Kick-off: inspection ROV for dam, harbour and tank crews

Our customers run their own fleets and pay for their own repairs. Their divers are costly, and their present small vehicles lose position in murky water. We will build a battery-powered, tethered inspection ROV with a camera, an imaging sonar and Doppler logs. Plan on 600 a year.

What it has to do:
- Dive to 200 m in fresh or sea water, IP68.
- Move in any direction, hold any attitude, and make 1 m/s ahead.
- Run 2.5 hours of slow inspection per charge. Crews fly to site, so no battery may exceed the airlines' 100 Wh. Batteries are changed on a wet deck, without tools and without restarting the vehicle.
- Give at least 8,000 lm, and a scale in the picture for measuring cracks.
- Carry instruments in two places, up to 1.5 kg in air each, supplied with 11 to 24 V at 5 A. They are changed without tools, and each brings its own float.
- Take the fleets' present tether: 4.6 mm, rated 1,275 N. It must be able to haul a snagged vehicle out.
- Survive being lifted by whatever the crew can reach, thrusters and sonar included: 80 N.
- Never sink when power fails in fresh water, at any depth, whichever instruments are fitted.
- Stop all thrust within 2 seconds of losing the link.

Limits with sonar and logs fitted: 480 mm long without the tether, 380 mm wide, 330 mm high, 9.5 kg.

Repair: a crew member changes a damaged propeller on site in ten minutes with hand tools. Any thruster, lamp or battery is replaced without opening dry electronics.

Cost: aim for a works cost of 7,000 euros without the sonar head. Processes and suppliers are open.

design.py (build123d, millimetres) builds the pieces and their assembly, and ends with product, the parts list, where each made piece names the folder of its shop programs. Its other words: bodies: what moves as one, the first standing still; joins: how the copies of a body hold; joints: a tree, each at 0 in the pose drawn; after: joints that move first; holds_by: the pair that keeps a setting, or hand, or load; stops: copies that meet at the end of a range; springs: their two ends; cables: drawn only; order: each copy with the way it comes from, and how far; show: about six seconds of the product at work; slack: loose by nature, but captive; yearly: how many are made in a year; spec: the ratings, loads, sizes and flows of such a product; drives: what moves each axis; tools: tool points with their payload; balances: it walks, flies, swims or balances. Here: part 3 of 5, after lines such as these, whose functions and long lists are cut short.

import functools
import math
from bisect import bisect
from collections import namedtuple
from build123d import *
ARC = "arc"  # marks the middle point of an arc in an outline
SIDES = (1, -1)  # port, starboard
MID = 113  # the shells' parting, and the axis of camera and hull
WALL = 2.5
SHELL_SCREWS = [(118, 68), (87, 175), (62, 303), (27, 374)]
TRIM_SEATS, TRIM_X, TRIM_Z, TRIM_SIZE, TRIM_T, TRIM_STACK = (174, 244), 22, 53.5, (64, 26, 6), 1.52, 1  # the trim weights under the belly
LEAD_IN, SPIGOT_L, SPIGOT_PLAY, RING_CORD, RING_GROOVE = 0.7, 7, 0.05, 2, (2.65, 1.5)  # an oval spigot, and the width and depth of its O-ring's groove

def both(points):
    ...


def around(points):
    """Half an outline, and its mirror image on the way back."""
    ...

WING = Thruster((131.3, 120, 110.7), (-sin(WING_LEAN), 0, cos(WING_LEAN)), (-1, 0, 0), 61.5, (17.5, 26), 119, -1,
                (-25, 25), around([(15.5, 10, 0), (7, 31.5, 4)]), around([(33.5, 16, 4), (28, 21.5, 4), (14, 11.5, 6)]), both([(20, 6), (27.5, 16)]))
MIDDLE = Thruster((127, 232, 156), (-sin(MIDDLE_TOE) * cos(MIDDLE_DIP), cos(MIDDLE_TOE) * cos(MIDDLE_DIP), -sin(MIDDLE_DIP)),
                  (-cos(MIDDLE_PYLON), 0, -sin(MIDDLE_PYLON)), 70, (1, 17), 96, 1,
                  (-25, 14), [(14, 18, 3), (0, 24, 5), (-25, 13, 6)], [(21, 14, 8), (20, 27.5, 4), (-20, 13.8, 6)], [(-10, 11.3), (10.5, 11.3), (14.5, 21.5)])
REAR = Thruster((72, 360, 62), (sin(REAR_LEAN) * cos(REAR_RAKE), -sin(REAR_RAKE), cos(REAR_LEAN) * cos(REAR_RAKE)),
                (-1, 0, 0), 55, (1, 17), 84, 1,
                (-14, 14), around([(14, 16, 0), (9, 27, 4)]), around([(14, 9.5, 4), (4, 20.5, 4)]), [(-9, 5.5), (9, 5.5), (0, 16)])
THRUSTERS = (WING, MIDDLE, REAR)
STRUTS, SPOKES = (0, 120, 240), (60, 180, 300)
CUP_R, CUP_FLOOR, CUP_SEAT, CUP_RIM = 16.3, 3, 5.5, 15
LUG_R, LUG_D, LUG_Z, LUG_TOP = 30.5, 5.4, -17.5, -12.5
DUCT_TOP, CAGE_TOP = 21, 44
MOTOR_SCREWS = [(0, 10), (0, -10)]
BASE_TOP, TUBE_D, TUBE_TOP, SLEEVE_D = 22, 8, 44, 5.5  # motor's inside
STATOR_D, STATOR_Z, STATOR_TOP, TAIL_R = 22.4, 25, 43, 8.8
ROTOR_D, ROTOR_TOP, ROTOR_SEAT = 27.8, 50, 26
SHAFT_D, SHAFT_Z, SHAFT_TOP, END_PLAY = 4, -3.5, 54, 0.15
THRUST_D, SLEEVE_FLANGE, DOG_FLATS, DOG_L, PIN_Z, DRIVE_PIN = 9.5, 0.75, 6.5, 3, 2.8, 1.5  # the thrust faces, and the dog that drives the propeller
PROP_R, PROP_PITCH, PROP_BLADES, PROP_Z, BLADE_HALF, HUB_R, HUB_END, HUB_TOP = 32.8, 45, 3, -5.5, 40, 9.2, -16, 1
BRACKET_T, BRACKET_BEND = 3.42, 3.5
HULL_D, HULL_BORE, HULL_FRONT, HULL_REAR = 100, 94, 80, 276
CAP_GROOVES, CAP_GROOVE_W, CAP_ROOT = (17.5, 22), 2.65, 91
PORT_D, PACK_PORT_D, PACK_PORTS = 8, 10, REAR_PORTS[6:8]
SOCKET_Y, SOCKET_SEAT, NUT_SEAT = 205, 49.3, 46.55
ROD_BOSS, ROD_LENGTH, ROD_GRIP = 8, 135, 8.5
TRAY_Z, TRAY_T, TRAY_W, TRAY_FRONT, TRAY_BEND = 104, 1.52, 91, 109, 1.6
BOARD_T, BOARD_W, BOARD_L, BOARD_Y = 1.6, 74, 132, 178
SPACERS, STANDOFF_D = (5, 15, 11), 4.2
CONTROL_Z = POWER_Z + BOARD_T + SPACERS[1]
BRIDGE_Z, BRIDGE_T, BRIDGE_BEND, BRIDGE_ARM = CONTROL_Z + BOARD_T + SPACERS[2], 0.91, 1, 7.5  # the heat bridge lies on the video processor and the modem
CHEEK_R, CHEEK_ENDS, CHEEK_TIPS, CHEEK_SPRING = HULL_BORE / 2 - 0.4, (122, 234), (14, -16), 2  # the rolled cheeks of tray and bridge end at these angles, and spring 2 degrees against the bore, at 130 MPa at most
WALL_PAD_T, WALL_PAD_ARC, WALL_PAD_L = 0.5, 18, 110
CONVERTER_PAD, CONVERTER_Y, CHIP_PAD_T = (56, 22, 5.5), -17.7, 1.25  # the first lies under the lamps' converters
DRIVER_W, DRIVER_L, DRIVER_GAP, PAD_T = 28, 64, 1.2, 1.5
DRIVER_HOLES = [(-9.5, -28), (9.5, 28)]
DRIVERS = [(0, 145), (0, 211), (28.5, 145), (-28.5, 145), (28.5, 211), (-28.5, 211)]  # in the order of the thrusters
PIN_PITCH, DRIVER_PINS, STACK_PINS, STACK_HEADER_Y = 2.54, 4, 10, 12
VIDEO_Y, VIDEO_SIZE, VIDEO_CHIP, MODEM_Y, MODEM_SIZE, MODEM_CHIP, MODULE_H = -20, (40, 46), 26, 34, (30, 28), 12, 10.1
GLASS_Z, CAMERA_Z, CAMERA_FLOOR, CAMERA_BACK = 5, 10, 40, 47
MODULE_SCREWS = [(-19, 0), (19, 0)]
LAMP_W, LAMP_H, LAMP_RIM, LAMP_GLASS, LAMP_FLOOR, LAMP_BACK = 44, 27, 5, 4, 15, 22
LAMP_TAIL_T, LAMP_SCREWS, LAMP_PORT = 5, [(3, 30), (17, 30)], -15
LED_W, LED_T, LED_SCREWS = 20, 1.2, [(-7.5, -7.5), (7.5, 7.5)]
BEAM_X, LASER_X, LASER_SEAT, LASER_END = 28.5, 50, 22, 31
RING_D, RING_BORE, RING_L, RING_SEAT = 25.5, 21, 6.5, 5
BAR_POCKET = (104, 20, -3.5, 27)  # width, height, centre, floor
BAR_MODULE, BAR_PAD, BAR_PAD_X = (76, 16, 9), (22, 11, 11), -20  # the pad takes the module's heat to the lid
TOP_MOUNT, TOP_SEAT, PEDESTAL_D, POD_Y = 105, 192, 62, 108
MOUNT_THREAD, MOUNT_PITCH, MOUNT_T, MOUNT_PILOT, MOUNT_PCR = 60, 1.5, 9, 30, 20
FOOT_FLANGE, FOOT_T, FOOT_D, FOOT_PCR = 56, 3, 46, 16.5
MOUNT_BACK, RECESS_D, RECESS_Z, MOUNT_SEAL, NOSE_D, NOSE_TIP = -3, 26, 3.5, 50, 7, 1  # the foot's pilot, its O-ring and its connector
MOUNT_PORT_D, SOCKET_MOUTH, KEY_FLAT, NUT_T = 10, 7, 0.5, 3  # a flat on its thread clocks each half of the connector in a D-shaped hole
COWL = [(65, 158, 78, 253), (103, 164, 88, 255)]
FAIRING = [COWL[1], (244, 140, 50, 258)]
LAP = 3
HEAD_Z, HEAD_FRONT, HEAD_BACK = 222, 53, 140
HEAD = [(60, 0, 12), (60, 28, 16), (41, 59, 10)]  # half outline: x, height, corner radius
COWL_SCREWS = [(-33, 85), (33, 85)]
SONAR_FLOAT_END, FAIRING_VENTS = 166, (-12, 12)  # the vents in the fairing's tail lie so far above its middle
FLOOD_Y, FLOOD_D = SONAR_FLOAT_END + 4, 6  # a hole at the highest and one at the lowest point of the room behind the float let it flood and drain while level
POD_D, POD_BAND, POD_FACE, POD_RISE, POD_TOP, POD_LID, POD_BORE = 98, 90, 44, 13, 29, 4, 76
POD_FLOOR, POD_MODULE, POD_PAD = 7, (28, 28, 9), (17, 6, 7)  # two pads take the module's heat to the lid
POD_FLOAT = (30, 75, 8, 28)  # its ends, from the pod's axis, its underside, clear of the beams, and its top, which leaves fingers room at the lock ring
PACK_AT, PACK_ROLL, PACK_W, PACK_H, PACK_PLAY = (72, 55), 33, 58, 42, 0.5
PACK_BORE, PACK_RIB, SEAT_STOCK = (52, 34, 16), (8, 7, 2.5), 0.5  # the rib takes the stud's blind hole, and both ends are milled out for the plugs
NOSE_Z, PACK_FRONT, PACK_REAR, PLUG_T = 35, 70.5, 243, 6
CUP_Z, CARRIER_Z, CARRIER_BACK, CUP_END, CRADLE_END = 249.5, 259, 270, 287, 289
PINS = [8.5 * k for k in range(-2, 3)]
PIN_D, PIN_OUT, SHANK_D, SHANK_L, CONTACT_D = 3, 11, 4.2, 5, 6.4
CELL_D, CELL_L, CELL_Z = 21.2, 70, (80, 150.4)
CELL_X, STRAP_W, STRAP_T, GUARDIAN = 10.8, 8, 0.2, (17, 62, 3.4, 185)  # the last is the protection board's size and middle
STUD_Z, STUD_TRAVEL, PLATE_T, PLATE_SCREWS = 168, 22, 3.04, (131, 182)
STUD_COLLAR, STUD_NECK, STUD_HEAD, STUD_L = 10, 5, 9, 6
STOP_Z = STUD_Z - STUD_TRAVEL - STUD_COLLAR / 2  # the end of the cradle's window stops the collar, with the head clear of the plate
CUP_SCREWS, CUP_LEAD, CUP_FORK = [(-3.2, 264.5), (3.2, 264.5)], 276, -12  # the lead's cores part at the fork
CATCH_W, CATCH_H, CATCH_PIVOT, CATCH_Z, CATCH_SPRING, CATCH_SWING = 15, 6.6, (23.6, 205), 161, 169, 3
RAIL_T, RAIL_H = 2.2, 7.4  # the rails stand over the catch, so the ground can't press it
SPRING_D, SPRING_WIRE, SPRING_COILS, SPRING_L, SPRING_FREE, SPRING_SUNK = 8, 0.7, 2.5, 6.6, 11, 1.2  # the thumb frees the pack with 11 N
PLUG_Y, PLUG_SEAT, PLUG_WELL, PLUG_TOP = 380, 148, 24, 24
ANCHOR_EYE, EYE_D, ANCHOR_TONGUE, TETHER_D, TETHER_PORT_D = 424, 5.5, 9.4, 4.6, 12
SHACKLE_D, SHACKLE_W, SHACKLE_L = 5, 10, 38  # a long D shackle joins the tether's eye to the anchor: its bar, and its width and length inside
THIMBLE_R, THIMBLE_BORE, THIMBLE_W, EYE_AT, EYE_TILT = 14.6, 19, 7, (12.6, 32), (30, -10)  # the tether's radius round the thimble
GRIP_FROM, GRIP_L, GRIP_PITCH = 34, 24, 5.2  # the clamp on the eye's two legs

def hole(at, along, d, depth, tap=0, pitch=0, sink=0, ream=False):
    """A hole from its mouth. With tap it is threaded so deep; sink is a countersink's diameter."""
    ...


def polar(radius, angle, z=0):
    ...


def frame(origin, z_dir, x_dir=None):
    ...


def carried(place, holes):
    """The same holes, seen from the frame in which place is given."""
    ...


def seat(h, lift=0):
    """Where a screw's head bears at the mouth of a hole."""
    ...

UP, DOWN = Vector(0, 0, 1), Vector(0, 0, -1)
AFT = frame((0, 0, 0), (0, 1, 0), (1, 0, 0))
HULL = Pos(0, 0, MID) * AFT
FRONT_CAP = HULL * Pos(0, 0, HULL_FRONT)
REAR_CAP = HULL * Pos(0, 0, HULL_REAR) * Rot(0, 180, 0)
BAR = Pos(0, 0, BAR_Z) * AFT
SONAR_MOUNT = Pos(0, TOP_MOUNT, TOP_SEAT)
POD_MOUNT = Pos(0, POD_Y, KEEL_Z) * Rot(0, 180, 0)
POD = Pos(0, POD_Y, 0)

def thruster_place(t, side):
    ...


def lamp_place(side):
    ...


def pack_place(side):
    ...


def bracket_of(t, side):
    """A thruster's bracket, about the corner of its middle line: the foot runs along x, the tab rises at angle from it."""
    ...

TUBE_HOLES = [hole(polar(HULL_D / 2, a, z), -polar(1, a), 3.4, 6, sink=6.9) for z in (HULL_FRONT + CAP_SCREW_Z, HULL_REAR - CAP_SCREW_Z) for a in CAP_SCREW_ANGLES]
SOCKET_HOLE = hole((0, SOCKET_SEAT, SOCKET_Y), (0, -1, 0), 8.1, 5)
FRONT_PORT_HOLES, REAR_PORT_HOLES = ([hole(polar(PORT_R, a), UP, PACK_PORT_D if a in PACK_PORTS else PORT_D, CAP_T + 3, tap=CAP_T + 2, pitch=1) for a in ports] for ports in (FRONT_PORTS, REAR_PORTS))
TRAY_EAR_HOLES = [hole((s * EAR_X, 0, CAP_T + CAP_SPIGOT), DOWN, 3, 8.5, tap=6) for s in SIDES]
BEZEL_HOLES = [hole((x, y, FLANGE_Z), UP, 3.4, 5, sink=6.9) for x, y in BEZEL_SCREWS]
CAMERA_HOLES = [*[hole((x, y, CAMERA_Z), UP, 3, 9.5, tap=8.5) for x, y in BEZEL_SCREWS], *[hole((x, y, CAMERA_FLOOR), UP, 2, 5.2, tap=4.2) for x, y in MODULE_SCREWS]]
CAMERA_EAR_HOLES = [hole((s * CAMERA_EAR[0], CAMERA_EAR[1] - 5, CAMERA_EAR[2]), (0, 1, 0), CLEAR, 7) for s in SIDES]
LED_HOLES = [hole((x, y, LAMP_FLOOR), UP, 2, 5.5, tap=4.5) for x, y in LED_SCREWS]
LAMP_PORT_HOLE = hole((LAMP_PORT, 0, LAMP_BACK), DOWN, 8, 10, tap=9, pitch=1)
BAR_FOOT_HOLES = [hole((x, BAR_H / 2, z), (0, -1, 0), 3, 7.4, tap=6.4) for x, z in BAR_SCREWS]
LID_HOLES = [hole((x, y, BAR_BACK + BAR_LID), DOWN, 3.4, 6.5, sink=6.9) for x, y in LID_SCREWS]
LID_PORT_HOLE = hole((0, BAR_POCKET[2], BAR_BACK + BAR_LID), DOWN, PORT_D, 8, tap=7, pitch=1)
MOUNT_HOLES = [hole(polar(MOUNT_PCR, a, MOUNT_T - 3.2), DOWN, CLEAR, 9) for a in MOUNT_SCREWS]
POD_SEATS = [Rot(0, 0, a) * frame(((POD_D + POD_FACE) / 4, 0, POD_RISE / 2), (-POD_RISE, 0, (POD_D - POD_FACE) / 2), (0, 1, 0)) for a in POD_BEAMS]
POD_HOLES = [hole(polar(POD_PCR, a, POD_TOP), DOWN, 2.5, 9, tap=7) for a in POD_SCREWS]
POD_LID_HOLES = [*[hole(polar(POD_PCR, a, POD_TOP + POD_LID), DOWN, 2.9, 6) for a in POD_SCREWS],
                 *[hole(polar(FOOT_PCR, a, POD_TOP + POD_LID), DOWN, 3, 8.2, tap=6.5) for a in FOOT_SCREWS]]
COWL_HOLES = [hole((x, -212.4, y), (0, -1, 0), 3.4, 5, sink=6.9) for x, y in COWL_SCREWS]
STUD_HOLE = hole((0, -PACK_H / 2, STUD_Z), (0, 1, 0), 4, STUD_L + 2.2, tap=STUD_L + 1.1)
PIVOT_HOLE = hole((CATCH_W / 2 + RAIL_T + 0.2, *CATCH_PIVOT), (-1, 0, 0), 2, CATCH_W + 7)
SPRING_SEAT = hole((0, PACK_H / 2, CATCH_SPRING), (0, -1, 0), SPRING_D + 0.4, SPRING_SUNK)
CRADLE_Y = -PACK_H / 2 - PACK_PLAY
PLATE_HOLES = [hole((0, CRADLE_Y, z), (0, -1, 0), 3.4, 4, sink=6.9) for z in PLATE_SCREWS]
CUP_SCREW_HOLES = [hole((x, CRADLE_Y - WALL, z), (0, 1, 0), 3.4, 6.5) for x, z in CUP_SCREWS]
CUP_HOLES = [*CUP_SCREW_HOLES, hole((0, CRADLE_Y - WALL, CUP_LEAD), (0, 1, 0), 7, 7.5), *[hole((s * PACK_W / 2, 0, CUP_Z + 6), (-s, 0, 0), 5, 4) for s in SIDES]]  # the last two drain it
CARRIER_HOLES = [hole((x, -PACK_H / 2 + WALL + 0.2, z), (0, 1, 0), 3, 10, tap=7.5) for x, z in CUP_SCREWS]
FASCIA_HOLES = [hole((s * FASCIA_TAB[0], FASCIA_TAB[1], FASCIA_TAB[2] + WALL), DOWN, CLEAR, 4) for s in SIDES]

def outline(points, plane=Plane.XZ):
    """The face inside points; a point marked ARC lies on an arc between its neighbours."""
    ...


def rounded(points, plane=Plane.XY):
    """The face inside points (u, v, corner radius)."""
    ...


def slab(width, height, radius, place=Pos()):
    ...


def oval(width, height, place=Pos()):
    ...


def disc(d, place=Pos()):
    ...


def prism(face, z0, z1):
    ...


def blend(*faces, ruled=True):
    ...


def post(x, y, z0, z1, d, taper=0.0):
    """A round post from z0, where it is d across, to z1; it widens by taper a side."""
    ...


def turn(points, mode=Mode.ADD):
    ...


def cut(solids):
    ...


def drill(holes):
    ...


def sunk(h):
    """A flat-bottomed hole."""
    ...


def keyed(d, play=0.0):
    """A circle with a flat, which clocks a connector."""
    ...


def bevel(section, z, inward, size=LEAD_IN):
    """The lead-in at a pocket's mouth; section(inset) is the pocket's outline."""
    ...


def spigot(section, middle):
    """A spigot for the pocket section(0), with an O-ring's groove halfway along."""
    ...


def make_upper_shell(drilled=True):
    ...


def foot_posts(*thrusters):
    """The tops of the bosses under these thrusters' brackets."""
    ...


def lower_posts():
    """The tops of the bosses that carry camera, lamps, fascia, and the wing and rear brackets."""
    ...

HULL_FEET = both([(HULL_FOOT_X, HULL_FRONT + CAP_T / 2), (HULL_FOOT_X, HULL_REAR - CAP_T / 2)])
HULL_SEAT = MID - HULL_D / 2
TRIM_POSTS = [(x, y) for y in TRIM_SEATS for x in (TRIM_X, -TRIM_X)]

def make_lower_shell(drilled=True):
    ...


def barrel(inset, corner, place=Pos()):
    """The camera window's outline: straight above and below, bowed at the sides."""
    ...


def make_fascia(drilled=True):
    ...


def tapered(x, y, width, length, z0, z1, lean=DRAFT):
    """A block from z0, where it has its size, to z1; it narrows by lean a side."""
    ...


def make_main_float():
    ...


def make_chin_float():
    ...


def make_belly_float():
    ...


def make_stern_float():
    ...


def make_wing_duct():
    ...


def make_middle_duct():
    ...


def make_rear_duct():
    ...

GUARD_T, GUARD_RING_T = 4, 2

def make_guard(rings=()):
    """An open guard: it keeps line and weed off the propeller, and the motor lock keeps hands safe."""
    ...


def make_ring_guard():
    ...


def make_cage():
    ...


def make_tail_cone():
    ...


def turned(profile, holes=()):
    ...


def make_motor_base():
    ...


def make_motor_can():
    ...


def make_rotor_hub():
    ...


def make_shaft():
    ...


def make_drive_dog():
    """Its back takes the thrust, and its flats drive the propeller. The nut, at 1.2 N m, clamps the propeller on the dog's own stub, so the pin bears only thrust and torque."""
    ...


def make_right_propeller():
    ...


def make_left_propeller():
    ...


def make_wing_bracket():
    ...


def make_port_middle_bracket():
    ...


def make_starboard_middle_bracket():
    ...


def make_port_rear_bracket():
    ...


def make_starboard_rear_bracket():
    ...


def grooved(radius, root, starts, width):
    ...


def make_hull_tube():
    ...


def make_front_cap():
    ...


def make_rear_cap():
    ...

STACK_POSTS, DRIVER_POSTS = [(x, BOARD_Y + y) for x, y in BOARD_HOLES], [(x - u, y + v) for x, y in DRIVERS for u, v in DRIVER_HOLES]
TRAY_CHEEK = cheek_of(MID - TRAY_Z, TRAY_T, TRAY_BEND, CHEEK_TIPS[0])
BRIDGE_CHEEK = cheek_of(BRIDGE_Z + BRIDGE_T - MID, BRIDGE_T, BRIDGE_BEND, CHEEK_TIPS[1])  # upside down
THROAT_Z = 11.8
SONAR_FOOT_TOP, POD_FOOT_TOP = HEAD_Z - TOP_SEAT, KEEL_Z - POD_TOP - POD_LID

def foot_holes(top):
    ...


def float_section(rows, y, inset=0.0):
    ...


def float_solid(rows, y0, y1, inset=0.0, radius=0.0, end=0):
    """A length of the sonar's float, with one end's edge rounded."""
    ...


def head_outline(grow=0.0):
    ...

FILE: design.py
def foot_notch(toward):
    """Room for the foot, open toward the seam: forward (-1) or aft."""
    radius = FOOT_D / 2 + 0.3
    points = [(radius + 0.6, TOP_MOUNT + 8 * toward), (radius, TOP_MOUNT), (0, TOP_MOUNT - radius * toward, ARC), (-radius, TOP_MOUNT), (-radius - 0.6, TOP_MOUNT + 8 * toward)]
    return AFT.inverse() * prism(outline(points, Plane.XY), HEAD_Z - 20, HEAD_Z)


def lap(grow):
    seam = COWL[1][0]
    return blend(float_section(COWL, seam, WALL / 2 - grow).moved(Pos(0, 0, 0.5 if grow else 0)), Pos(0, 0, -LAP - 2 * grow) * float_section(COWL, seam, WALL / 2 + 0.3 - grow))


def make_sonar_cowl(drilled=True):
    (front, *_), (seam, *_) = COWL
    rib = lambda x, y, half, low: outline([(x - half, -HEAD_Z), (x + half, -HEAD_Z), (x + half, -low), (x - half, -low)], Plane.XY.offset(y))
    with BuildPart() as cowl:
        add(float_solid(COWL, front, seam, 0, 4))
        cut([float_solid(COWL, front + WALL, seam + 1, WALL, 1.5), lap(0.05)])
        add([blend(rib(x + u, front + 1.5, 1, 215.6), rib(x + u, seam - LAP - 3, 0.65, 213.2)) for x, _ in COWL_SCREWS for u in (-3.2, 3.2)])
        cut([prism(head_outline(0.4), front - 1, front + WALL + 0.3), foot_notch(1)])
        drill(COWL_HOLES * drilled)
    return cowl.part


def flood_holes():
    section = float_section(FAIRING, FLOOD_Y).bounding_box()
    return [hole((0, y, FLOOD_Y), (0, inward, 0), FLOOD_D, 2 * WALL) for y, inward in ((section.min.Y, 1), (section.max.Y, -1))]


def make_sonar_fairing(drilled=True):
    (seam, *_), (tail, _, _, centre) = FAIRING
    with BuildPart() as fairing:
        add([float_solid(FAIRING, seam, tail, 0, 15, -1), lap(0)])
        cut([float_solid(FAIRING, seam - LAP - 1, tail - WALL, WALL, 15 - WALL, -1), foot_notch(-1)])
        cut([post(0, -centre - up, tail + 1, tail - 2 * WALL, 4, 0.02) for up in FAIRING_VENTS])
        drill(flood_holes() * drilled)
    return fairing.part


def head_room():
    """The sonar float's pocket for the head, open below for the foot and the cowl's ribs"""
    def section(grow, y):
        right = [(HEAD[0][0] + grow, 20 - HEAD_Z, 0), *[(x + grow, -HEAD_Z - up - grow * (up > 30), r) for x, up, r in HEAD[1:]]]
        return rounded([*right, *[(-x, v, r) for x, v, r in reversed(right)]], Plane.XY.offset(y))
    return blend(section(1.5, COWL[0][0]), section(0.6, HEAD_BACK + 0.5))


def make_sonar_float():
    """It carries the sonar and no more; the fairing's tail floods."""
    (front, *_), (seam, *_) = COWL
    with BuildPart() as foam:
        add(blend(float_section(COWL, front + 2 * WALL, WALL + 0.5), float_section(COWL, seam, WALL + 0.5), float_section(FAIRING, SONAR_FLOAT_END, WALL + 0.1)))
        fillet(foam.edges().group_by(Axis.Z)[-1], 3)
        cut(head_room())
    return foam.part


# ---- Doppler pod
POD_HOUSING = [(0, 0), (POD_FACE / 2, 0), (POD_D / 2, POD_RISE), (POD_D / 2, POD_RISE + 4), (POD_D / 2 - 1, POD_RISE + 5), (POD_BAND / 2, POD_RISE + 5), (POD_BAND / 2, POD_TOP),
               (POD_BORE / 2 + 0.5, POD_TOP), (POD_BORE / 2, POD_TOP - 1.2), (POD_BORE / 2, 19.5), (20.5, POD_FLOOR + 4), (20.5, POD_FLOOR), (0, POD_FLOOR)]
LID_R, LID_UNDER, POD_ROOT, POD_GROOVE = POD_BORE / 2 - 0.05, POD_TOP - 6.5, 36.5, POD_TOP - 4.65
NUT_WELL, LID_HOLLOW = (9, LID_UNDER + 3.5), (20, 34.5, LID_UNDER + 5)  # radii and floors: the lid is thick only at its rim and round the foot's screws
POD_LID_PROFILE = [(0, LID_UNDER), (LID_R - 0.5, LID_UNDER), (LID_R, LID_UNDER + 0.5), *grooved(LID_R, POD_ROOT, [POD_GROOVE], CAP_GROOVE_W), (LID_R, POD_TOP), (POD_BAND / 2, POD_TOP),
                   (POD_BAND / 2, POD_TOP + POD_LID - 0.5), (POD_BAND / 2 - 0.5, POD_TOP + POD_LID), (0, POD_TOP + POD_LID)]
POD_SEAT, POD_WIRE_WAY = 4.5, 14


def make_pod_housing():
    """Of plastic, as is the bar's, so that it weighs little in water; 20 bar put about 16 MPa into it."""
    with BuildPart() as housing:
        turn(POD_HOUSING)
        cut([place * post(0, 0, -3, depth, d) for place in POD_SEATS for d, depth in ((RING_BORE, POD_SEAT), (4, POD_WIRE_WAY))])
        drill(POD_HOLES)
    return housing.part


def make_pod_lid():
    with BuildPart() as lid:
        turn(POD_LID_PROFILE)
        cut([post(0, 0, LID_UNDER, NUT_WELL[1], 2 * NUT_WELL[0]), prism(disc(2 * LID_HOLLOW[1]) - disc(2 * LID_HOLLOW[0]), LID_UNDER, LID_HOLLOW[2])])
        cut(prism(keyed(PORT_D, 0.1), LID_UNDER, POD_TOP + POD_LID))
        drill(POD_LID_HOLES)
    return lid.part


def make_pod_float():
    """Two carry the pod. They sit on its shoulder fore and aft, clear of the packs' way out."""
    near, far, low, high = POD_FLOAT
    shoulder = POD_RISE + 5
    with BuildPart() as foam:
        add(tapered(0, (near + far) / 2, POD_D, far - near, high, low))
        cut([post(0, 0, high + 1, shoulder - 1, POD_BAND + 0.1, 0.01), post(0, 0, shoulder + 0.1, low - 1, POD_D + 0.1, 0.01)])
    return foam.part


# ---- Battery packs
def pack_oval(inset=0.0, z=0):
    return oval(PACK_W - 2 * inset, PACK_H - 2 * inset, Pos(0, 0, z))


def pack_bore(inset=0.0, z=0):
    width, height, radius = PACK_BORE
    return slab(width - 2 * inset, height - 2 * inset, radius - inset, Pos(0, 0, z))


def plug_seat(inset=0.0):
    return pack_bore(inset - SEAT_STOCK)


def pack_rib(play=0.0):
    width, height, radius = PACK_RIB
    return slab(width + 2 * play, height + radius + 1 + 2 * play, radius + play, Pos(0, (height - radius - 1 - PACK_BORE[1]) / 2))


def pack_section():
    with BuildSketch() as section:
        SlotOverall(PACK_W, PACK_H)
        with Locations(*[(s * (CATCH_W + RAIL_T + 0.4) / 2, PACK_H / 2 + RAIL_H / 2 - 1) for s in SIDES]):
            RectangleRounded(RAIL_T, RAIL_H + 2, 0.6)
        RectangleRounded(*PACK_BORE, mode=Mode.SUBTRACT)
        add(pack_rib())
    return section.face()


PACK_ENDS, SEAT_L = ((PACK_FRONT, 1), (PACK_REAR, -1)), SPIGOT_L + 0.5
PLUG_SEALS = [z + inward * SPIGOT_L / 2 for z, inward in PACK_ENDS]


def make_pack_tube():
    with BuildPart() as tube:
        extrude(Pos(0, 0, PACK_FRONT) * pack_section(), PACK_REAR - PACK_FRONT, dir=UP)
        for z, inward in PACK_ENDS:
            cut([prism(plug_seat(), z, z + inward * SEAT_L), bevel(plug_seat, z, inward)])
        cut(sunk(SPRING_SEAT))
        drill([STUD_HOLE, PIVOT_HOLE])
    return tube.part


def dome(mouth, tip, inset, radius):
    """An oval thimble from its mouth to its rounded tip."""
    with BuildPart() as thimble:
        add(blend(pack_oval(inset, mouth), pack_oval(inset + 0.015 * abs(tip - mouth), tip)))
        fillet(thimble.edges().group_by(Axis.Z)[0 if tip < mouth else -1], radius)
    return thimble.part


RIM_T = 1.5


def make_pack_nose():
    with BuildPart() as cap:
        add(dome(PACK_FRONT - RIM_T, NOSE_Z, 0, 14))
        cut([dome(PACK_FRONT - RIM_T, NOSE_Z + WALL, WALL, 14 - WALL), prism(oval(24, 9), NOSE_Z, NOSE_Z + 0.6)])
    return cap.part


NOSE_SEAT, NOSE_LIP, CUP_PLAY, PLUG_BEVEL = WALL + 0.15, WALL + 2.5, WALL + 0.4, 1.5
FRONT_PLUG_Z = (PACK_FRONT - RIM_T - 3, PACK_FRONT - RIM_T, PACK_FRONT, PACK_FRONT + SPIGOT_L)
PLUG_HOLLOW = (4.5, 4)  # its wall and depth


def make_front_plug():
    """An O-ring seals each plug, and a flexible bond at its shoulder keeps it in."""
    tip, rim, shoulder, back = FRONT_PLUG_Z
    with BuildPart() as plug:
        add([prism(pack_oval(NOSE_SEAT), tip, rim), prism(pack_oval(), rim, shoulder), spigot(plug_seat, PLUG_SEALS[0])])
        cut([prism(pack_oval(NOSE_LIP), tip, rim), prism(plug_seat(PLUG_HOLLOW[0]), back - PLUG_HOLLOW[1], back)])
    return plug.part


CONTACT_PLUG_Z = (PACK_REAR - SPIGOT_L, PACK_REAR, PACK_REAR + PLUG_T, CARRIER_Z - 0.5)
SOCKET_TAIL, SOCKET_Z, PIN_SEAL = CONTACT_PLUG_Z[0] - 1, CONTACT_PLUG_Z[-1] - 3, CONTACT_PLUG_Z[-1] - 2  # each socket lies dry behind an O-ring on its pin's insulated shank
SOCKET_HOLES = [hole((x, 0, CONTACT_PLUG_Z[0]), UP, CONTACT_D + 0.1, PIN_SEAL + 1 - CONTACT_PLUG_Z[0]) for x in PINS]
SHANK_HOLES = [hole((x, 0, CONTACT_PLUG_Z[-1]), DOWN, SHANK_D + 0.4, 2) for x in PINS]
VALVE_WELL = hole((0, 10.5, CONTACT_PLUG_Z[-1]), DOWN, 9.5, 3.5)
VALVE_HOLE = hole(VALVE_WELL["at"] - UP * VALVE_WELL["depth"], DOWN, 6, 21, tap=10)
PIN_HOLES = [hole((x, 0, CARRIER_Z), UP, SHANK_D + 0.1, 13) for x in PINS]


def make_contact_plug():
    tip, shoulder, rim, back = CONTACT_PLUG_Z
    with BuildPart() as plug:
        add([spigot(plug_seat, PLUG_SEALS[1]), prism(pack_oval(), shoulder, rim), prism(pack_oval(CUP_PLAY), rim, back)])
        chamfer(plug.edges().group_by(Axis.Z)[-1], PLUG_BEVEL)
        cut([sunk(h) for h in (*SOCKET_HOLES, VALVE_WELL)])
        drill([*SHANK_HOLES, VALVE_HOLE])
    return plug.part


HOLDER_T = 5


def make_cell_holder():
    with BuildPart() as holder:
        with BuildSketch():
            add(pack_bore(0.15))
            with Locations(*[(s * CELL_X, 0) for s in SIDES]):
                Circle(CELL_D / 2 + 0.05, mode=Mode.SUBTRACT)
            Rectangle(4, 8, mode=Mode.SUBTRACT)
            with Locations((0, PACK_BORE[1] / 2)):
                RectangleRounded(19, 9.4, 1, mode=Mode.SUBTRACT)
            add(pack_rib(0.3), mode=Mode.SUBTRACT)
        extrude(amount=HOLDER_T)
    return holder.part


LIP_H, LIP_L = 1.8, 2.5
CATCH_HOLES = [hole((CATCH_W / 2, *CATCH_PIVOT), (-1, 0, 0), 2.15, CATCH_W + 2)]
CATCH_SEAT = hole((0, PACK_H / 2 + 2, CATCH_SPRING), (0, 1, 0), SPRING_SEAT["d"], SPRING_L - SPRING_SUNK - 2)


def catch_outline():
    """The lever from the side: (y, z, corner radius). Its thumb end stands off the tube, its hook lies behind the cup's lip."""
    base, lip, pivot = PACK_H / 2, CUP_Z + LIP_L + 0.1, CATCH_PIVOT[1]
    lift = (pivot - CATCH_Z) * math.tan(math.radians(CATCH_SWING))
    return [(base + lift, CATCH_Z, 0), (base + 0.15, pivot, 0), (base + 0.15, pivot + 20, 0), (base, pivot + 23, 0), (base, CUP_Z - 3, 0), (base + LIP_H + 0.3, CUP_Z - 2, 0), (base + LIP_H + 0.3, lip, 0),
            (base + 0.3, lip, 0), (base + 0.3, lip + 1.2, 0), (base + 3.5, lip + 6, 0), (base + 5.4, lip + 4, 2), (base + CATCH_H, pivot, 0), (base + CATCH_H, CATCH_Z, 2)]


def make_catch():
    with BuildPart() as catch:
        extrude(rounded(catch_outline(), Plane.YZ), CATCH_W / 2, both=True)
        cut(sunk(CATCH_SEAT))
        drill(CATCH_HOLES)
    return catch.part


def make_catch_spring():
    return turned([(SPRING_D / 2 - SPRING_WIRE, 0), (SPRING_D / 2, 0), (SPRING_D / 2, SPRING_L), (SPRING_D / 2 - SPRING_WIRE, SPRING_L)])


KEYHOLE_HOLES = [hole((0, z, PLATE_T), DOWN, 3, PLATE_T + 3, tap=PLATE_T + 1.5) for z in PLATE_SCREWS]


def keyhole_outline():
    """The window clears the stud's head by 1 all round at the stop, and narrows to the slot."""
    window, slot = STUD_HEAD / 2 + 1, STUD_NECK / 2 + 0.15
    keyhole = rounded(around([(window, STOP_Z - 0.5, 3), (window, STOP_Z + 13, 2), (slot, STOP_Z + 17, 2), (slot, STUD_Z + slot + 0.3, slot - 0.05)]))
    with BuildSketch() as plate:
        with Locations((0, sum(PLATE_SCREWS) / 2)):
            RectangleRounded(16.5, PLATE_SCREWS[1] - PLATE_SCREWS[0] + 10, 3)
        add(keyhole, mode=Mode.SUBTRACT)
    return plate.face()


COLLAR_TOP, STUD_SHOULDER = PACK_PLAY + WALL - 0.2, PACK_PLAY + WALL + PLATE_T + 0.1

STUD_TOP, STUD_SLOT = STUD_SHOULDER + 3, (1.6, 1.2)
STUD = [(0, -STUD_L), (1.6, -STUD_L), (2, 0.4 - STUD_L), (2, -1.2), (1.5, -1.2), (1.5, 0), (STUD_COLLAR / 2, 0), (STUD_COLLAR / 2, COLLAR_TOP), (STUD_NECK / 2, COLLAR_TOP),
        (STUD_NECK / 2, STUD_SHOULDER), (STUD_HEAD / 2, STUD_SHOULDER), (STUD_HEAD / 2, STUD_TOP), (0, STUD_TOP)]


def make_pack_stud():
    with BuildPart() as stud:
        turn(STUD)
        with Locations((0, 0, STUD_TOP)):
            Box(2 * STUD_HEAD, STUD_SLOT[0], 2 * STUD_SLOT[1], mode=Mode.SUBTRACT)
    return stud.part


def make_keyhole_plate():
    outer = keyhole_outline()
    with BuildPart() as plate:
        extrude(outer, PLATE_T, dir=UP)
        drill(KEYHOLE_HOLES)
    return plate.part


def make_pack_cup(drilled=True):
    with BuildPart() as cup:
        add(dome(CUP_Z, CUP_END, 0, 9))
        add(blend(*(slab(CATCH_W + 1 - thin, 2 * LIP_H - thin, 0.6, Pos(0, PACK_H / 2, z)) for z, thin in ((CUP_Z, 0), (CUP_Z + LIP_L, 0.1)))))
        add(blend(*(slab(16 - thin, 2.4 - thin, 0.4, Pos(0, CRADLE_Y + 1.2, z)) for z, thin in ((CUP_Z, 0), (CUP_SCREWS[0][1] + 4, 0.36)))))
        cut([dome(CUP_Z, CUP_END - WALL, WALL, 9 - WALL), bevel(lambda inset: pack_oval(WALL + 0.1 + inset), CUP_Z, 1, 1.3)])
        drill(CUP_HOLES * drilled)
    return cup.part


CARRIER_INSET = WALL + 0.32


def make_pin_carrier():
    with BuildPart() as carrier:
        extrude(pack_oval(CARRIER_INSET, CARRIER_Z), CARRIER_BACK - CARRIER_Z, dir=UP)
        drill([*PIN_HOLES, *CARRIER_HOLES])
    return carrier.part


# ---- Bought parts
def socket(across, z0, z1):
    with BuildSketch() as key:
        RegularPolygon(across / 2, 6, major_radius=False)
    return prism(key.face(), z0, z1)


def shank(d, length):
    return [(0, -length), (d * 0.38, -length), (d / 2, d * 0.12 - length)]


def make_button_screw(d, length):
    head, high, key = {2.5: (4.7, 1.3, 1.5), 3: (5.7, 1.65, 2), 4: (7.6, 2.2, 2.5)}[d]
    with BuildPart() as screw:
        turn([*shank(d, length), (d / 2, 0), (head / 2, 0), (head / 2, 0.25), (head * 0.38, high * 0.72, ARC), (head * 0.22, high), (0, high)])
        cut(socket(key, high * 0.35, high))
    return screw.part


def make_cap_screw(d, length):
    head, key = {2: (3.8, 1.5), 2.5: (4.5, 2), 3: (5.5, 2.5)}[d]
    with BuildPart() as screw:
        turn([*shank(d, length), (d / 2, 0), (head / 2, 0), (head / 2, d * 0.9), (head / 2 - d * 0.1, d), (0, d)])
        cut(socket(key, d * 0.45, d))
    return screw.part


def make_sunk_screw(length):
    with BuildPart() as screw:
        turn([*shank(3, length), (1.5, -1.86), (3.36, 0), (0, 0)])
        cut(socket(2, -1.3, 0))
    return screw.part


def make_tapping_screw(d, length):
    head, high = {2.2: (4.2, 1.8), 2.9: (5.5, 2.4), 3.5: (6.6, 2.9)}[d]
    with BuildPart() as screw:
        turn([(0, -length), (d * 0.1, -length), (d / 2, d * 0.8 - length), (d / 2, 0), (head / 2, 0), (head / 2, high * 0.58), (head * 0.33, high), (0, high)])
        with Locations((0, 0, high)):
            Box(d, d * 0.22, high, mode=Mode.SUBTRACT)
            Box(d * 0.22, d, high, mode=Mode.SUBTRACT)
    return screw.part


def make_tube(bore, d, z0, z1):
    return turned([(bore / 2, z0), (d / 2, z0), (d / 2, z1), (bore / 2, z1)])


def make_o_ring(bore, cord):
    with BuildPart() as ring:
        Torus((bore + cord) / 2, cord / 2)
    return ring.part


def make_laid_seal(path, cord=RING_CORD):
    """An O-ring laid along a groove's middle line."""
    line = path.outer_wire()
    with BuildPart() as ring:
        sweep(disc(cord, frame(line @ 0, line % 0)), line, is_frenet=True)
    return ring.part


def make_fitting(thread, across, profile, bore=0.0, grip=7):
    """A bulkhead fitting: its thread points to -z, a hexagon stands on z = 0."""
    with BuildPart() as fitting:
        turn([(bore / 2, -grip), (thread / 2 - 0.5, -grip), (thread / 2, 0.5 - grip), (thread / 2, 1), *profile, (bore / 2, profile[-1][1])])
        add(socket(across, 0, 4) - post(0, 0, -1, 5, thread - 1))
    return fitting.part


def make_penetrator():
    return make_fitting(8, 11, [(4.2, 1), (4.2, 8), (3.4, 9.5)], 5)


FLANGE_T, SOCKET_SEAL, SOCKET_GROOVE = 1.6, 9, 0.78


def make_payload_socket():
    """Its flange holds an O-ring against the flat on the hull."""
    with BuildPart() as body:
        add(make_fitting(8, 11, [(4, 6), (5.5, 6), (5.5, 15), (4.5, 16)]))
        add(post(0, 0, 0, FLANGE_T, 13.6))
        cut(prism(disc(SOCKET_SEAL + 2.6) - disc(SOCKET_SEAL - 0.1), 0, SOCKET_GROOVE))
    return body.part


PLUG_END, OUTLET = 18, (9, 0, 13.5)  # where the lead leaves a straight and an angled plug


def make_module_socket(d=PORT_D):
    return make_fitting(d, d + 3, [(d / 2, 10)])


def make_module_plug(angled=False, d=PORT_D):
    r = d / 2
    with BuildPart() as plug:
        turn([(0, 10), (r, 10), (r, 4.5), (r + 0.9, 4.5), (r + 0.9, 12), *([(r + 0.4, 16), (r - 0.6, 17), (0, 17)] if angled else [(r - 1, PLUG_END), (0, PLUG_END)])])
        if angled:
            add(frame(OUTLET, (-1, 0, 0)) * post(0, 0, 0, 7, 4.6, 0.08))
    return plug.part


MOUNT_OUTLET, POD_PLUG_GRIP = (0, 4.6, 5.3), POD_TOP + POD_LID - NUT_WELL[1] + NUT_T + 1


def make_keyed_fitting(thread, across, profile, grip):
    with BuildPart() as body:
        add(make_fitting(thread, across, profile, 0, grip))
        cut(prism(disc(thread + 2) - keyed(thread), -grip, 0))
    return body.part


def make_mount_socket():
    """Its lead leaves sideways behind the base."""
    with BuildPart() as body:
        add(make_keyed_fitting(MOUNT_PORT_D, 14, [(MOUNT_OUTLET[1], 1), (MOUNT_OUTLET[1], 7.2)], SOCKET_MOUTH - MOUNT_BACK))
        cut(post(0, 0, MOUNT_BACK - SOCKET_MOUTH, MOUNT_BACK - NOSE_TIP, NOSE_D))
    return body.part


def make_pod_plug():
    return make_keyed_fitting(PORT_D, 11, [(NOSE_D / 2, 1), (NOSE_D / 2, POD_FOOT_TOP - NOSE_TIP - 0.5), (NOSE_D / 2 - 0.5, POD_FOOT_TOP - NOSE_TIP)], POD_PLUG_GRIP)


def make_stator():
    with BuildPart() as stator:
        turn([(TUBE_D / 2, STATOR_Z), (STATOR_D / 2, STATOR_Z), (STATOR_D / 2, STATOR_TOP), (TUBE_D / 2, STATOR_TOP)])
        with PolarLocations(STATOR_D / 2, 9, 20):
            Box(2.4, 1.4, 3 * STATOR_TOP, mode=Mode.SUBTRACT)
        for z, way_out in ((STATOR_Z, -1), (STATOR_TOP, 1)):
            turn([(5.6, z), (9.8, z), (9.4, z + 2 * way_out), (6, z + 2 * way_out)])
    return stator.part


def make_rotor():
    with BuildPart() as rotor:
        turn([(ROTOR_SEAT / 2, STATOR_Z - 1), (ROTOR_D / 2, STATOR_Z - 1), (ROTOR_D / 2, ROTOR_TOP), (ROTOR_SEAT / 2, ROTOR_TOP)])
        with BuildSketch(Plane.XY.offset(STATOR_Z)):
            add(disc(ROTOR_SEAT + 0.2) - disc(STATOR_D + 0.7))
            with PolarLocations(ROTOR_SEAT / 2, 12):
                Rectangle(4, 1.2, mode=Mode.SUBTRACT)
        extrude(amount=STATOR_TOP - STATOR_Z)
    return rotor.part


def make_sleeve():
    return turned([(SHAFT_D / 2 + 0.01, -5.25), (SLEEVE_D / 2 + 0.03, -5.25), (SLEEVE_D / 2 + 0.03, 0), (THRUST_D / 2, 0), (THRUST_D / 2, SLEEVE_FLANGE), (SHAFT_D / 2 + 0.01, SLEEVE_FLANGE)])


def make_lock_nut():
    with BuildPart() as nut:
        add(make_nut(SHAFT_D, 7, 3.2))
        turn([(SHAFT_D / 2, 3.2), (3.3, 3.2), (2.8, 5), (SHAFT_D / 2, 5)])
    return nut.part


def make_block(width, length, height, radius=1.0):
    with BuildPart() as block:
        extrude(slab(width, length, radius), height, dir=UP)
    return block.part


def module_rows(width, ways):
    """The middle of each row of pins, and its ways; both rows end level at the rear."""
    return [(side * (width / 2 - 2), (max(ways) - n) * PIN_PITCH / 2, n) for side, n in zip(SIDES, ways)]


def make_module(width, length, chip, ways):
    """A plug-in board on two unlike rows of pins, with its chip's heat spreader."""
    with BuildPart() as module:
        extrude(slab(width, length, 1.5, Pos(0, 0, 2.5)), BOARD_T, dir=UP)
        extrude([slab(2.5, n * PIN_PITCH, 0.3, Pos(x, y)) for x, y, n in module_rows(width, ways)], 2.5, dir=UP)
        extrude(slab(chip, chip, 1, Pos(0, 0, 2.5 + BOARD_T)), MODULE_H - 2.5 - BOARD_T, dir=UP)
    return module.part


LOG_SOCKET, BAR_SOCKET, POD_SOCKET = (4, 8, 3), (10, -4), (-12, 0)
BAR_MODULE_TOP, POD_MODULE_TOP = BAR_POCKET[3] + BAR_MODULE[2], POD_FLOOR + POD_MODULE[2]


def make_log_module(width, length, height, socket_at):
    """A Doppler log's processor, with the keyed side-entry socket for its lid's lead."""
    with BuildPart() as module:
        extrude(slab(width, length, 3), height, dir=UP)
        extrude(slab(*LOG_SOCKET[:2], 0.3, Pos(*socket_at, height)), LOG_SOCKET[2], dir=UP)
    return module.part


def make_wall_pad():
    """Stuck to a cheek; its graphite face slides into the bore."""
    with BuildPart() as pad:
        section = outline([(CHEEK_R, 0), (CHEEK_R + WALL_PAD_T, 0), (CHEEK_R + WALL_PAD_T, WALL_PAD_L), (CHEEK_R, WALL_PAD_L)])
        revolve(Rot(0, 0, -WALL_PAD_ARC / 2) * section, Axis.Z, WALL_PAD_ARC)
    return pad.part


def make_standoff(height):
    return turned([(1.25, -TRAY_T), (STANDOFF_D / 2, -TRAY_T), (STANDOFF_D / 2, 0), (2.8, 0), (2.8, height), (1.25, height)])


def make_header(pins, height):
    return make_block(pins * PIN_PITCH, 2 * PIN_PITCH, height, 0.3)


def make_pane(face, z0, z1):
    with BuildPart() as pane:
        add(prism(face, z0, z1))
    return pane.part


def make_camera_glass():
    """Flat outside; the hollow before the lens lets in 120 degrees from the water"""
    with BuildPart() as glass:
        add(prism(barrel(2.1, 4), GLASS_Z, CAMERA_Z))
        turn([(0, CAMERA_Z - 1.6), (3.1, CAMERA_Z - 1.2, ARC), (6, CAMERA_Z), (0, CAMERA_Z)], Mode.SUBTRACT)
    return glass.part


def make_camera_module():
    with BuildPart() as module:
        extrude(slab(44, 20, 2, Pos(0, 0, CAMERA_FLOOR)) - [disc(2.3, Pos(x, y, CAMERA_FLOOR)) for x, y in MODULE_SCREWS], 2, dir=DOWN)
        extrude(slab(20, 20, 2, Pos(0, 0, CAMERA_FLOOR - 2)), 11, dir=DOWN)
        turn([(0, 28), (7, 28), (7, 17), (8.7, 15), (8.7, CAMERA_Z + 0.3), (7.4, CAMERA_Z + 0.3), (5, CAMERA_Z + 2.4), (2.6, CAMERA_Z + 1.2, ARC), (0, CAMERA_Z + 0.8)])
    return module.part


def make_led():
    with BuildPart() as led:
        extrude(slab(LED_W, LED_W, 2, Pos(0, 0, LAMP_FLOOR)) - [disc(2.3, Pos(x, y, LAMP_FLOOR)) for x, y in LED_SCREWS], LED_T, dir=DOWN)
        add(post(0, 0, LAMP_FLOOR - LED_T, THROAT_Z + 0.2, 12))
    return led.part


def make_laser():
    return turned([(0, LASER_END), (5.97, LASER_END), (5.97, LASER_SEAT), (7.5, LASER_SEAT), (7.5, 18.5), (6.5, 17.5), (4.5, 17.5), (3.5, 19), (0, 19)])


def make_sonar_head():
    """A multibeam imaging sonar: the straight receiver below, the curved projector above."""
    with BuildPart() as head:
        add(prism(head_outline(), HEAD_FRONT, HEAD_BACK))
        chamfer(head.edges().group_by(Axis.Z)[0], 2.5)
        add(prism(slab(109, 28, 7, Pos(0, -HEAD_Z - 15.5)), 28, HEAD_FRONT + 4))
        fillet(head.edges().group_by(Axis.Z)[0], 1.8)
        cut(prism(slab(100, 19, 4, Pos(0, -HEAD_Z - 15.5)), 28, 28.6))
        projector = Plane.XZ * outline([(-33, HEAD_FRONT + 1), (0, 32, ARC), (33, HEAD_FRONT + 1)], Plane.XY)
        extrude(Pos(0, -HEAD_Z - 29, 0) * projector, 27, dir=(0, -1, 0))
        cut([AFT.inverse() * post(h["at"].X, h["at"].Y, HEAD_Z - 1, HEAD_Z + 8, 3) for h in HEAD_THREADS])
        add([AFT.inverse() * post(0, TOP_MOUNT, HEAD_Z, TOP_SEAT + z, d) for z, d in ((MOUNT_T, 12), (NOSE_TIP, NOSE_D))])
    return head.part


HEAD_THREADS = [*carried(SONAR_MOUNT, foot_holes(SONAR_FOOT_TOP)), *carried(AFT, COWL_HOLES)]


def make_cell():
    r = CELL_D / 2
    return turned([(0, 0), (r - 0.4, 0), (r, 0.4), (r, CELL_L - 1.4), (r - 0.4, CELL_L - 1), (4, CELL_L - 1), (4, CELL_L), (0, CELL_L)])


def make_contact_pin():
    """Its insulated shank enters the O-ring ahead of the socket."""
    back = CARRIER_BACK - CARRIER_Z
    return turned([(0, -PIN_OUT), (0.9, -PIN_OUT), (PIN_D / 2, 1 - PIN_OUT), (PIN_D / 2, -SHANK_L), (SHANK_D / 2, 0.8 - SHANK_L), (SHANK_D / 2, back), (PIN_D / 2, back), (PIN_D / 2, back + 3), (0, back + 3)])


def make_contact_socket():
    mouth, spring, shank_end = SHANK_D / 2 + 0.1, PIN_D / 2 - 0.01, CARRIER_Z - SHANK_L
    return turned([(0, SOCKET_TAIL), (CONTACT_D / 2, SOCKET_TAIL), (CONTACT_D / 2, SOCKET_Z), (mouth, SOCKET_Z), (mouth, shank_end), (spring, shank_end - 0.6),
                   (spring, CARRIER_Z - PIN_OUT - 0.5), (0, CARRIER_Z - PIN_OUT - 0.5)])


def make_relief_valve():
    """It lets a cell's gas out of the pack, and is the port for its leak test."""
    with BuildPart() as valve:
        turn([*shank(6, 8), (3, 0), (4.5, 0), (4.5, 2.6), (4.1, 3), (0, 3)])
        cut(socket(3, 1, 3))
    return valve.part


def make_nut(thread, across, height):
    with BuildPart() as nut:
        add(socket(across, 0, height) - post(0, 0, -1, height + 1, thread))
    return nut.part


def make_shackle():
    """Its pin lies along z, and screws into the upper eye."""
    half = (SHACKLE_W + SHACKLE_D) / 2
    crown = SHACKLE_D / 2 + SHACKLE_L - SHACKLE_W / 2
    bow = Wire([Edge.make_line((0, 0, -half), (crown, 0, -half)), Edge.make_three_point_arc((crown, 0, -half), (crown + half, 0, 0), (crown, 0, half)), Edge.make_line((crown, 0, half), (0, 0, half))])
    with BuildPart() as shackle:
        sweep(disc(SHACKLE_D - 0.1, frame((0, 0, -half), (1, 0, 0))), bow)
        add([post(0, 0, s * SHACKLE_W / 2, s * (SHACKLE_W / 2 + SHACKLE_D), 2 * SHACKLE_D) for s in SIDES])
        cut([post(0, 0, 0, SHACKLE_L, SHACKLE_D), post(0, 0, 0, -SHACKLE_L, SHACKLE_D + 0.2)])
    return shackle.part


def make_shackle_pin():
    """Its collar draws up against the shackle's own eye, and the hole in its flat head takes the mousing wire."""
    r, half = SHACKLE_D / 2, SHACKLE_W / 2 + SHACKLE_D
    with BuildPart() as pin:
        turn([(0, half), (r - 0.5, half), (r, half - 0.5), (r, -half), (r + 1.5, -half), (r + 1.5, -half - 2), (0, -half - 2)])
        extrude(Plane.XZ * (oval(10, 7.5, Pos(0, -half - 5.5) * Rot(0, 0, 90)) - disc(2, Pos(0, -half - 7))), 1.25, both=True)
    return pin.part


def make_tether_thimble():
    bore, groove, half = THIMBLE_BORE / 2, TETHER_D / 2 + 0.1, THIMBLE_W / 2
    return turned([(THIMBLE_R, -half), (bore + 1.5, -half), (bore, 0, ARC), (bore + 1.5, half), (THIMBLE_R, half), (THIMBLE_R, groove), (THIMBLE_R - groove, 0, ARC), (THIMBLE_R, -groove)])


def make_tether_grip():
    """It stays on the tether with the thimble."""
    with BuildPart() as grip:
        extrude(Plane.YZ.offset(GRIP_FROM) * (oval(GRIP_PITCH + 9, 9) - [disc(TETHER_D, Pos(s * GRIP_PITCH / 2, 0)) for s in SIDES]), GRIP_L, dir=(1, 0, 0))
    return grip.part


def make_tether_socket():
    return make_fitting(TETHER_PORT_D, 16, [(TETHER_PORT_D / 2, 6), (6.5, 6), (6.5, 13)], 0, 9)


def make_tether_plug():
    return turned([(0, 13), (6.5, 13), (6.5, 7), (7.6, 7), (7.6, 15), (6, 17), (5.5, PLUG_TOP - 3), (3.4, PLUG_TOP), (0, PLUG_TOP)])


# ---- Where the copies stand
DUCTS = [thruster_place(t, side) for t in THRUSTERS for side in SIDES]  # wing, middle, rear; port first
BRACKETS = [bracket_of(t, side) for t in THRUSTERS for side in SIDES]
RIGHT_HANDED, LEFT_HANDED = (0, 3, 4), (1, 2, 5)
PACKS = [pack_place(side) for side in SIDES]
LAMPS = [lamp_place(side) for side in SIDES]
MOUNTS = [SONAR_MOUNT, POD_MOUNT]
FLIP = Rot(180, 0, 0)
WALL_PADS = [HULL * Pos(0, 0, (sum(CHEEK_ENDS) - WALL_PAD_L) / 2) * Rot(0, 0, 90 - side * (90 + up * (c.start + c.tip) / 2)) for c, up in ((TRAY_CHEEK, 1), (BRIDGE_CHEEK, -1)) for side in SIDES]
CHIP_PADS = [Pos(0, BOARD_Y + y, (CONTROL_Z + BOARD_T + MODULE_H + BRIDGE_Z - CHIP_PAD_T) / 2) for y in (VIDEO_Y, MODEM_Y)]
DRIVER_PLACES = [Pos(x, y, TRAY_Z - DRIVER_GAP) * Rot(0, 180, 0) for x, y in DRIVERS]
MOTOR_SOCKETS = [REAR_CAP * seat(h) for h in REAR_PORT_HOLES[:6]]
LAMP_SOCKETS = [FRONT_CAP * frame(h["at"], DOWN, h["at"]) for h in FRONT_PORT_HOLES[:2]]
PACK_SOCKETS = [REAR_CAP * seat(h) for h in REAR_PORT_HOLES[6:8]]
SIGNAL_OUTLETS = {"tether": 30, "pod": 0, "sonar": 315, "bar": 225}  # the angle at which each lead leaves its plug
SIGNAL_SOCKETS = [cap * frame(h["at"], DOWN, polar(1, angle)) for cap, h, angle in zip((REAR_CAP, *[FRONT_CAP] * 3), (REAR_PORT_HOLES[8], *FRONT_PORT_HOLES[2:5]), SIGNAL_OUTLETS.values())]
MOUNT_SOCKETS = [mount * Pos(0, 0, MOUNT_BACK) * FLIP for mount in MOUNTS]
POD_PLUG = POD * Pos(0, 0, POD_TOP + POD_LID)
PENETRATORS = [*[lamp * seat(LAMP_PORT_HOLE) for lamp in LAMPS], BAR * seat(LID_PORT_HOLE)]
SCREWS = {  # name: what it is bought as, and where each head bears
    "Guard screw": ("TAPPING 2.2x9.5", [d * Pos(polar(LUG_R, a, LUG_Z - GUARD_T)) * FLIP for d in DUCTS for a in SPOKES]),
    "Cage screw": ("TAPPING 2.2x6.5", [d * Pos(polar(LUG_R, a, DUCT_TOP + 1.6)) for d in DUCTS[2:] for a in STRUTS]),
    "Motor screw": ("ISO7380 M2.5x8", [d * Pos(x, y, CUP_FLOOR) * FLIP for d in DUCTS for x, y in MOTOR_SCREWS]),
    "Pylon screw": ("TAPPING 2.9x13", [thruster_place(t, s) * frame((t.reach + BRACKET_T, 0, z), (1, 0, 0)) for t in THRUSTERS for s in SIDES for z in t.screws]),
    "Bracket screw": ("TAPPING 2.9x13", [Pos(top + UP * BRACKET_T) for top in foot_posts(WING, REAR)]),
    "Middle bracket screw": ("TAPPING 3.5x19", [Pos(top + UP * BRACKET_T) for top in foot_posts(MIDDLE)]),
    "Camera screw": ("TAPPING 2.9x13", [HULL * seat(h) for h in CAMERA_EAR_HOLES]),
    "Lamp screw": ("TAPPING 2.9x13", [Pos(top + UP * LAMP_TAIL_T) for top in lower_posts()[2:6]]),
    "Fascia screw": ("TAPPING 2.9x9.5", [seat(h, 0.12) for h in FASCIA_HOLES]),
    "Shell screw": ("TAPPING 2.9x13", [Pos(x, y, MID - 3) * FLIP for x, y in both(SHELL_SCREWS)]),
    "Mount screw": ("TAPPING 2.9x13", [m * seat(h) for m in MOUNTS for h in MOUNT_HOLES]),
    "Hull screw": ("ISO7380 M4x10", [Pos(x, y, HULL_SEAT - 4) * FLIP for x, y in HULL_FEET]),
    "Cap screw": ("ISO10642 M3x8", [HULL * seat(h, -0.1) for h in TUBE_HOLES]),
    "Tray screw": ("ISO7380 M3x6", [REAR_CAP * seat(h, TRAY_T) for h in TRAY_EAR_HOLES]),
    "Stack screw": ("ISO4762 M2.5x35", [Pos(x, y, BRIDGE_Z + BRIDGE_T) for x, y in STACK_POSTS]),
    "Driver screw": ("ISO7380 M2.5x5", [place * Pos(x, y, BOARD_T) for place in DRIVER_PLACES for x, y in DRIVER_HOLES]),
    "Bezel screw": ("ISO10642 M3x8", [HULL * seat(h, -0.1) for h in BEZEL_HOLES]),
    "Module screw": ("ISO4762 M2x5", [HULL * seat(h, 2) for h in CAMERA_HOLES[4:]]),
    "LED screw": ("ISO4762 M2x5", [lamp * seat(h, LED_T) for lamp in LAMPS for h in LED_HOLES]),
    "Lid screw": ("ISO10642 M3x10", [BAR * seat(h, -0.1) for h in LID_HOLES]),
    "Bar screw": ("ISO7380 M3x8", [BAR * seat(h, WALL) for h in BAR_FOOT_HOLES]),
    "Foot screw": ("ISO4762 M3x12", [m * seat(h) for m, top in zip(MOUNTS, (SONAR_FOOT_TOP, POD_FOOT_TOP)) for h in foot_holes(top)]),
    "Pod screw": ("ISO7380 M2.5x10", [POD * seat(h, POD_LID) for h in POD_HOLES]),
    "Cowl screw": ("ISO10642 M3x16", [AFT * seat(h, -0.1) for h in COWL_HOLES]),
    "Plate screw": ("ISO10642 M3x6", [pack * seat(h, -0.1) for pack in PACKS for h in PLATE_HOLES]),
    "Cup screw": ("ISO7380 M3x12", [pack * seat(h) for pack in PACKS for h in CUP_SCREW_HOLES]),
    "Trim screw": ("ISO7380 M4x8", [Pos(x, y, TRIM_Z - TRIM_STACK * TRIM_T) * FLIP for x, y in TRIM_POSTS]),
}


def screws(name):
    bought, places = SCREWS[name]
    kind, size = bought.split()
    d, length = map(float, size.lstrip("M").split("x"))
    screw = make_sunk_screw(length) if kind == "ISO10642" else {"TAPPING": make_tapping_screw, "ISO7380": make_button_screw, "ISO4762": make_cap_screw}[kind](d, length)
    return copies(screw, places)


def copies(piece, places):
    return [place * piece for place in places]


def make_pin(d, length):
    """A spring pin, as its hole squeezes it."""
    r = d / 2 + 0.03
    return turned([(0.3 * d, 0), (r - 0.15, 0), (r, 0.3), (r, length - 0.3), (r - 0.15, length), (0.3 * d, length)])


def make_dowel(d, length):
    r, end = d / 2, d / 10
    return turned([(0, 0), (r - end, 0), (r, end), (r, length - end), (r - end, length), (0, length)])


def make_disc(d, z0, z1):
    return make_pane(disc(d), z0, z1)


ROD_END = HULL_REAR + ROD_BOSS - ROD_GRIP + ROD_LENGTH
TETHER = Pos(0, PLUG_Y, PLUG_SEAT)
SHACKLE = frame((0, ANCHOR_EYE, MID), (1, 0, 0), UP)
TETHER_EYE = Pos(EYE_AT[0], ANCHOR_EYE, MID + EYE_AT[1]) * Rot(0, EYE_TILT[1], 0) * Rot(EYE_TILT[0], 0, 0)

if __name__ == "__main__":
    assembly = Compound(children=[
        Pos() * make_lower_shell(),  # Lower shell-1
        Pos() * make_upper_shell(),  # Upper shell-1
        Pos() * make_fascia(),  # Fascia-1
        Pos() * make_main_float(),  # Main float-1
        Pos() * make_chin_float(),  # Chin float-1
        Pos() * make_belly_float(),  # Belly float-1
        Pos() * make_stern_float(),  # Stern float-1
        *copies(make_wing_duct(), DUCTS[:2]),  # Wing duct
        *copies(make_middle_duct(), DUCTS[2:4]),  # Middle duct
        *copies(make_rear_duct(), DUCTS[4:]),  # Rear duct
        *copies(make_guard(), DUCTS[:4]),  # Guard
        *copies(make_ring_guard(), DUCTS[4:]),  # Ring guard
        *copies(make_cage(), DUCTS[2:]),  # Cage
        *copies(make_motor_base(), DUCTS),  # Motor base
        *copies(make_motor_can(), DUCTS),  # Motor can
        *copies(make_tail_cone(), DUCTS),  # Tail cone
        *copies(make_stator(), DUCTS),  # Stator
        *copies(make_rotor(), DUCTS),  # Rotor
        *copies(make_rotor_hub(), DUCTS),  # Rotor hub
        *copies(make_shaft(), DUCTS),  # Shaft
        *copies(make_sleeve(), [d * end for d in DUCTS for end in (Pos(0, 0, CUP_SEAT) * FLIP, Pos(0, 0, TUBE_TOP))]),  # Sleeve bearing
        *copies(make_drive_dog(), DUCTS),  # Drive dog
        *copies(make_right_propeller(), [DUCTS[k] for k in RIGHT_HANDED]),  # Right propeller
        *copies(make_left_propeller(), [DUCTS[k] for k in LEFT_HANDED]),  # Left propeller
        *copies(make_pin(DRIVE_PIN, 8), [d * frame((-4, 0, PIN_Z), (1, 0, 0)) for d in DUCTS]),  # Drive pin
        *copies(make_lock_nut(), [d * Pos(0, 0, HUB_END) * FLIP for d in DUCTS]),  # Propeller nut
        *copies(make_wing_bracket(), [b.place for b in BRACKETS[:2]]),  # Wing bracket
        BRACKETS[2].place * make_port_middle_bracket(),  # Port middle bracket-1
        BRACKETS[3].place * make_starboard_middle_bracket(),  # Starboard middle bracket-1
        BRACKETS[4].place * make_port_rear_bracket(),  # Port rear bracket-1
        BRACKETS[5].place * make_starboard_rear_bracket(),  # Starboard rear bracket-1
        HULL * make_hull_tube(),  # Hull tube-1
        FRONT_CAP * make_front_cap(),  # Front cap-1
        REAR_CAP * make_rear_cap(),  # Rear cap-1
        *copies(make_o_ring(CAP_ROOT, 2), [cap * Pos(0, 0, z + CAP_GROOVE_W / 2) for cap in (FRONT_CAP, REAR_CAP) for z in CAP_GROOVES]),  # Hull seal
        *copies(make_penetrator(), PENETRATORS),  # Penetrator
        *copies(make_module_socket(), MOTOR_SOCKETS + LAMP_SOCKETS),  # Module socket
        *copies(make_module_plug(), MOTOR_SOCKETS),  # Motor plug
        *copies(make_module_plug(True), LAMP_SOCKETS),  # Lamp plug
        *copies(make_module_socket(), SIGNAL_SOCKETS),  # Signal socket
        *copies(make_module_plug(True), SIGNAL_SOCKETS),  # Signal plug
        *copies(make_module_socket(PACK_PORT_D), PACK_SOCKETS),  # Pack socket
        *copies(make_module_plug(d=PACK_PORT_D), PACK_SOCKETS),  # Pack plug

        FRONT_CAP * seat(FRONT_PORT_HOLES[5]) * make_fitting(8, 11, [(4.6, 1), (4.6, 7)], 0, 12),  # Depth sensor-1
        FRONT_CAP * seat(FRONT_PORT_HOLES[6]) * make_fitting(8, 11, [(5.4, 1), (5.4, 8), (4.6, 9)]),  # Vacuum plug-1
        HULL * seat(SOCKET_HOLE) * make_payload_socket(),  # Payload socket-1
        HULL * seat(SOCKET_HOLE, SOCKET_GROOVE - 0.5) * make_o_ring(SOCKET_SEAL, 1),  # Socket seal-1
        HULL * frame((0, NUT_SEAT, SOCKET_Y), (0, -1, 0), (0, 0, 1)) * Rot(0, 0, 30) * make_nut(8, 11, 3),  # Payload socket nut-1
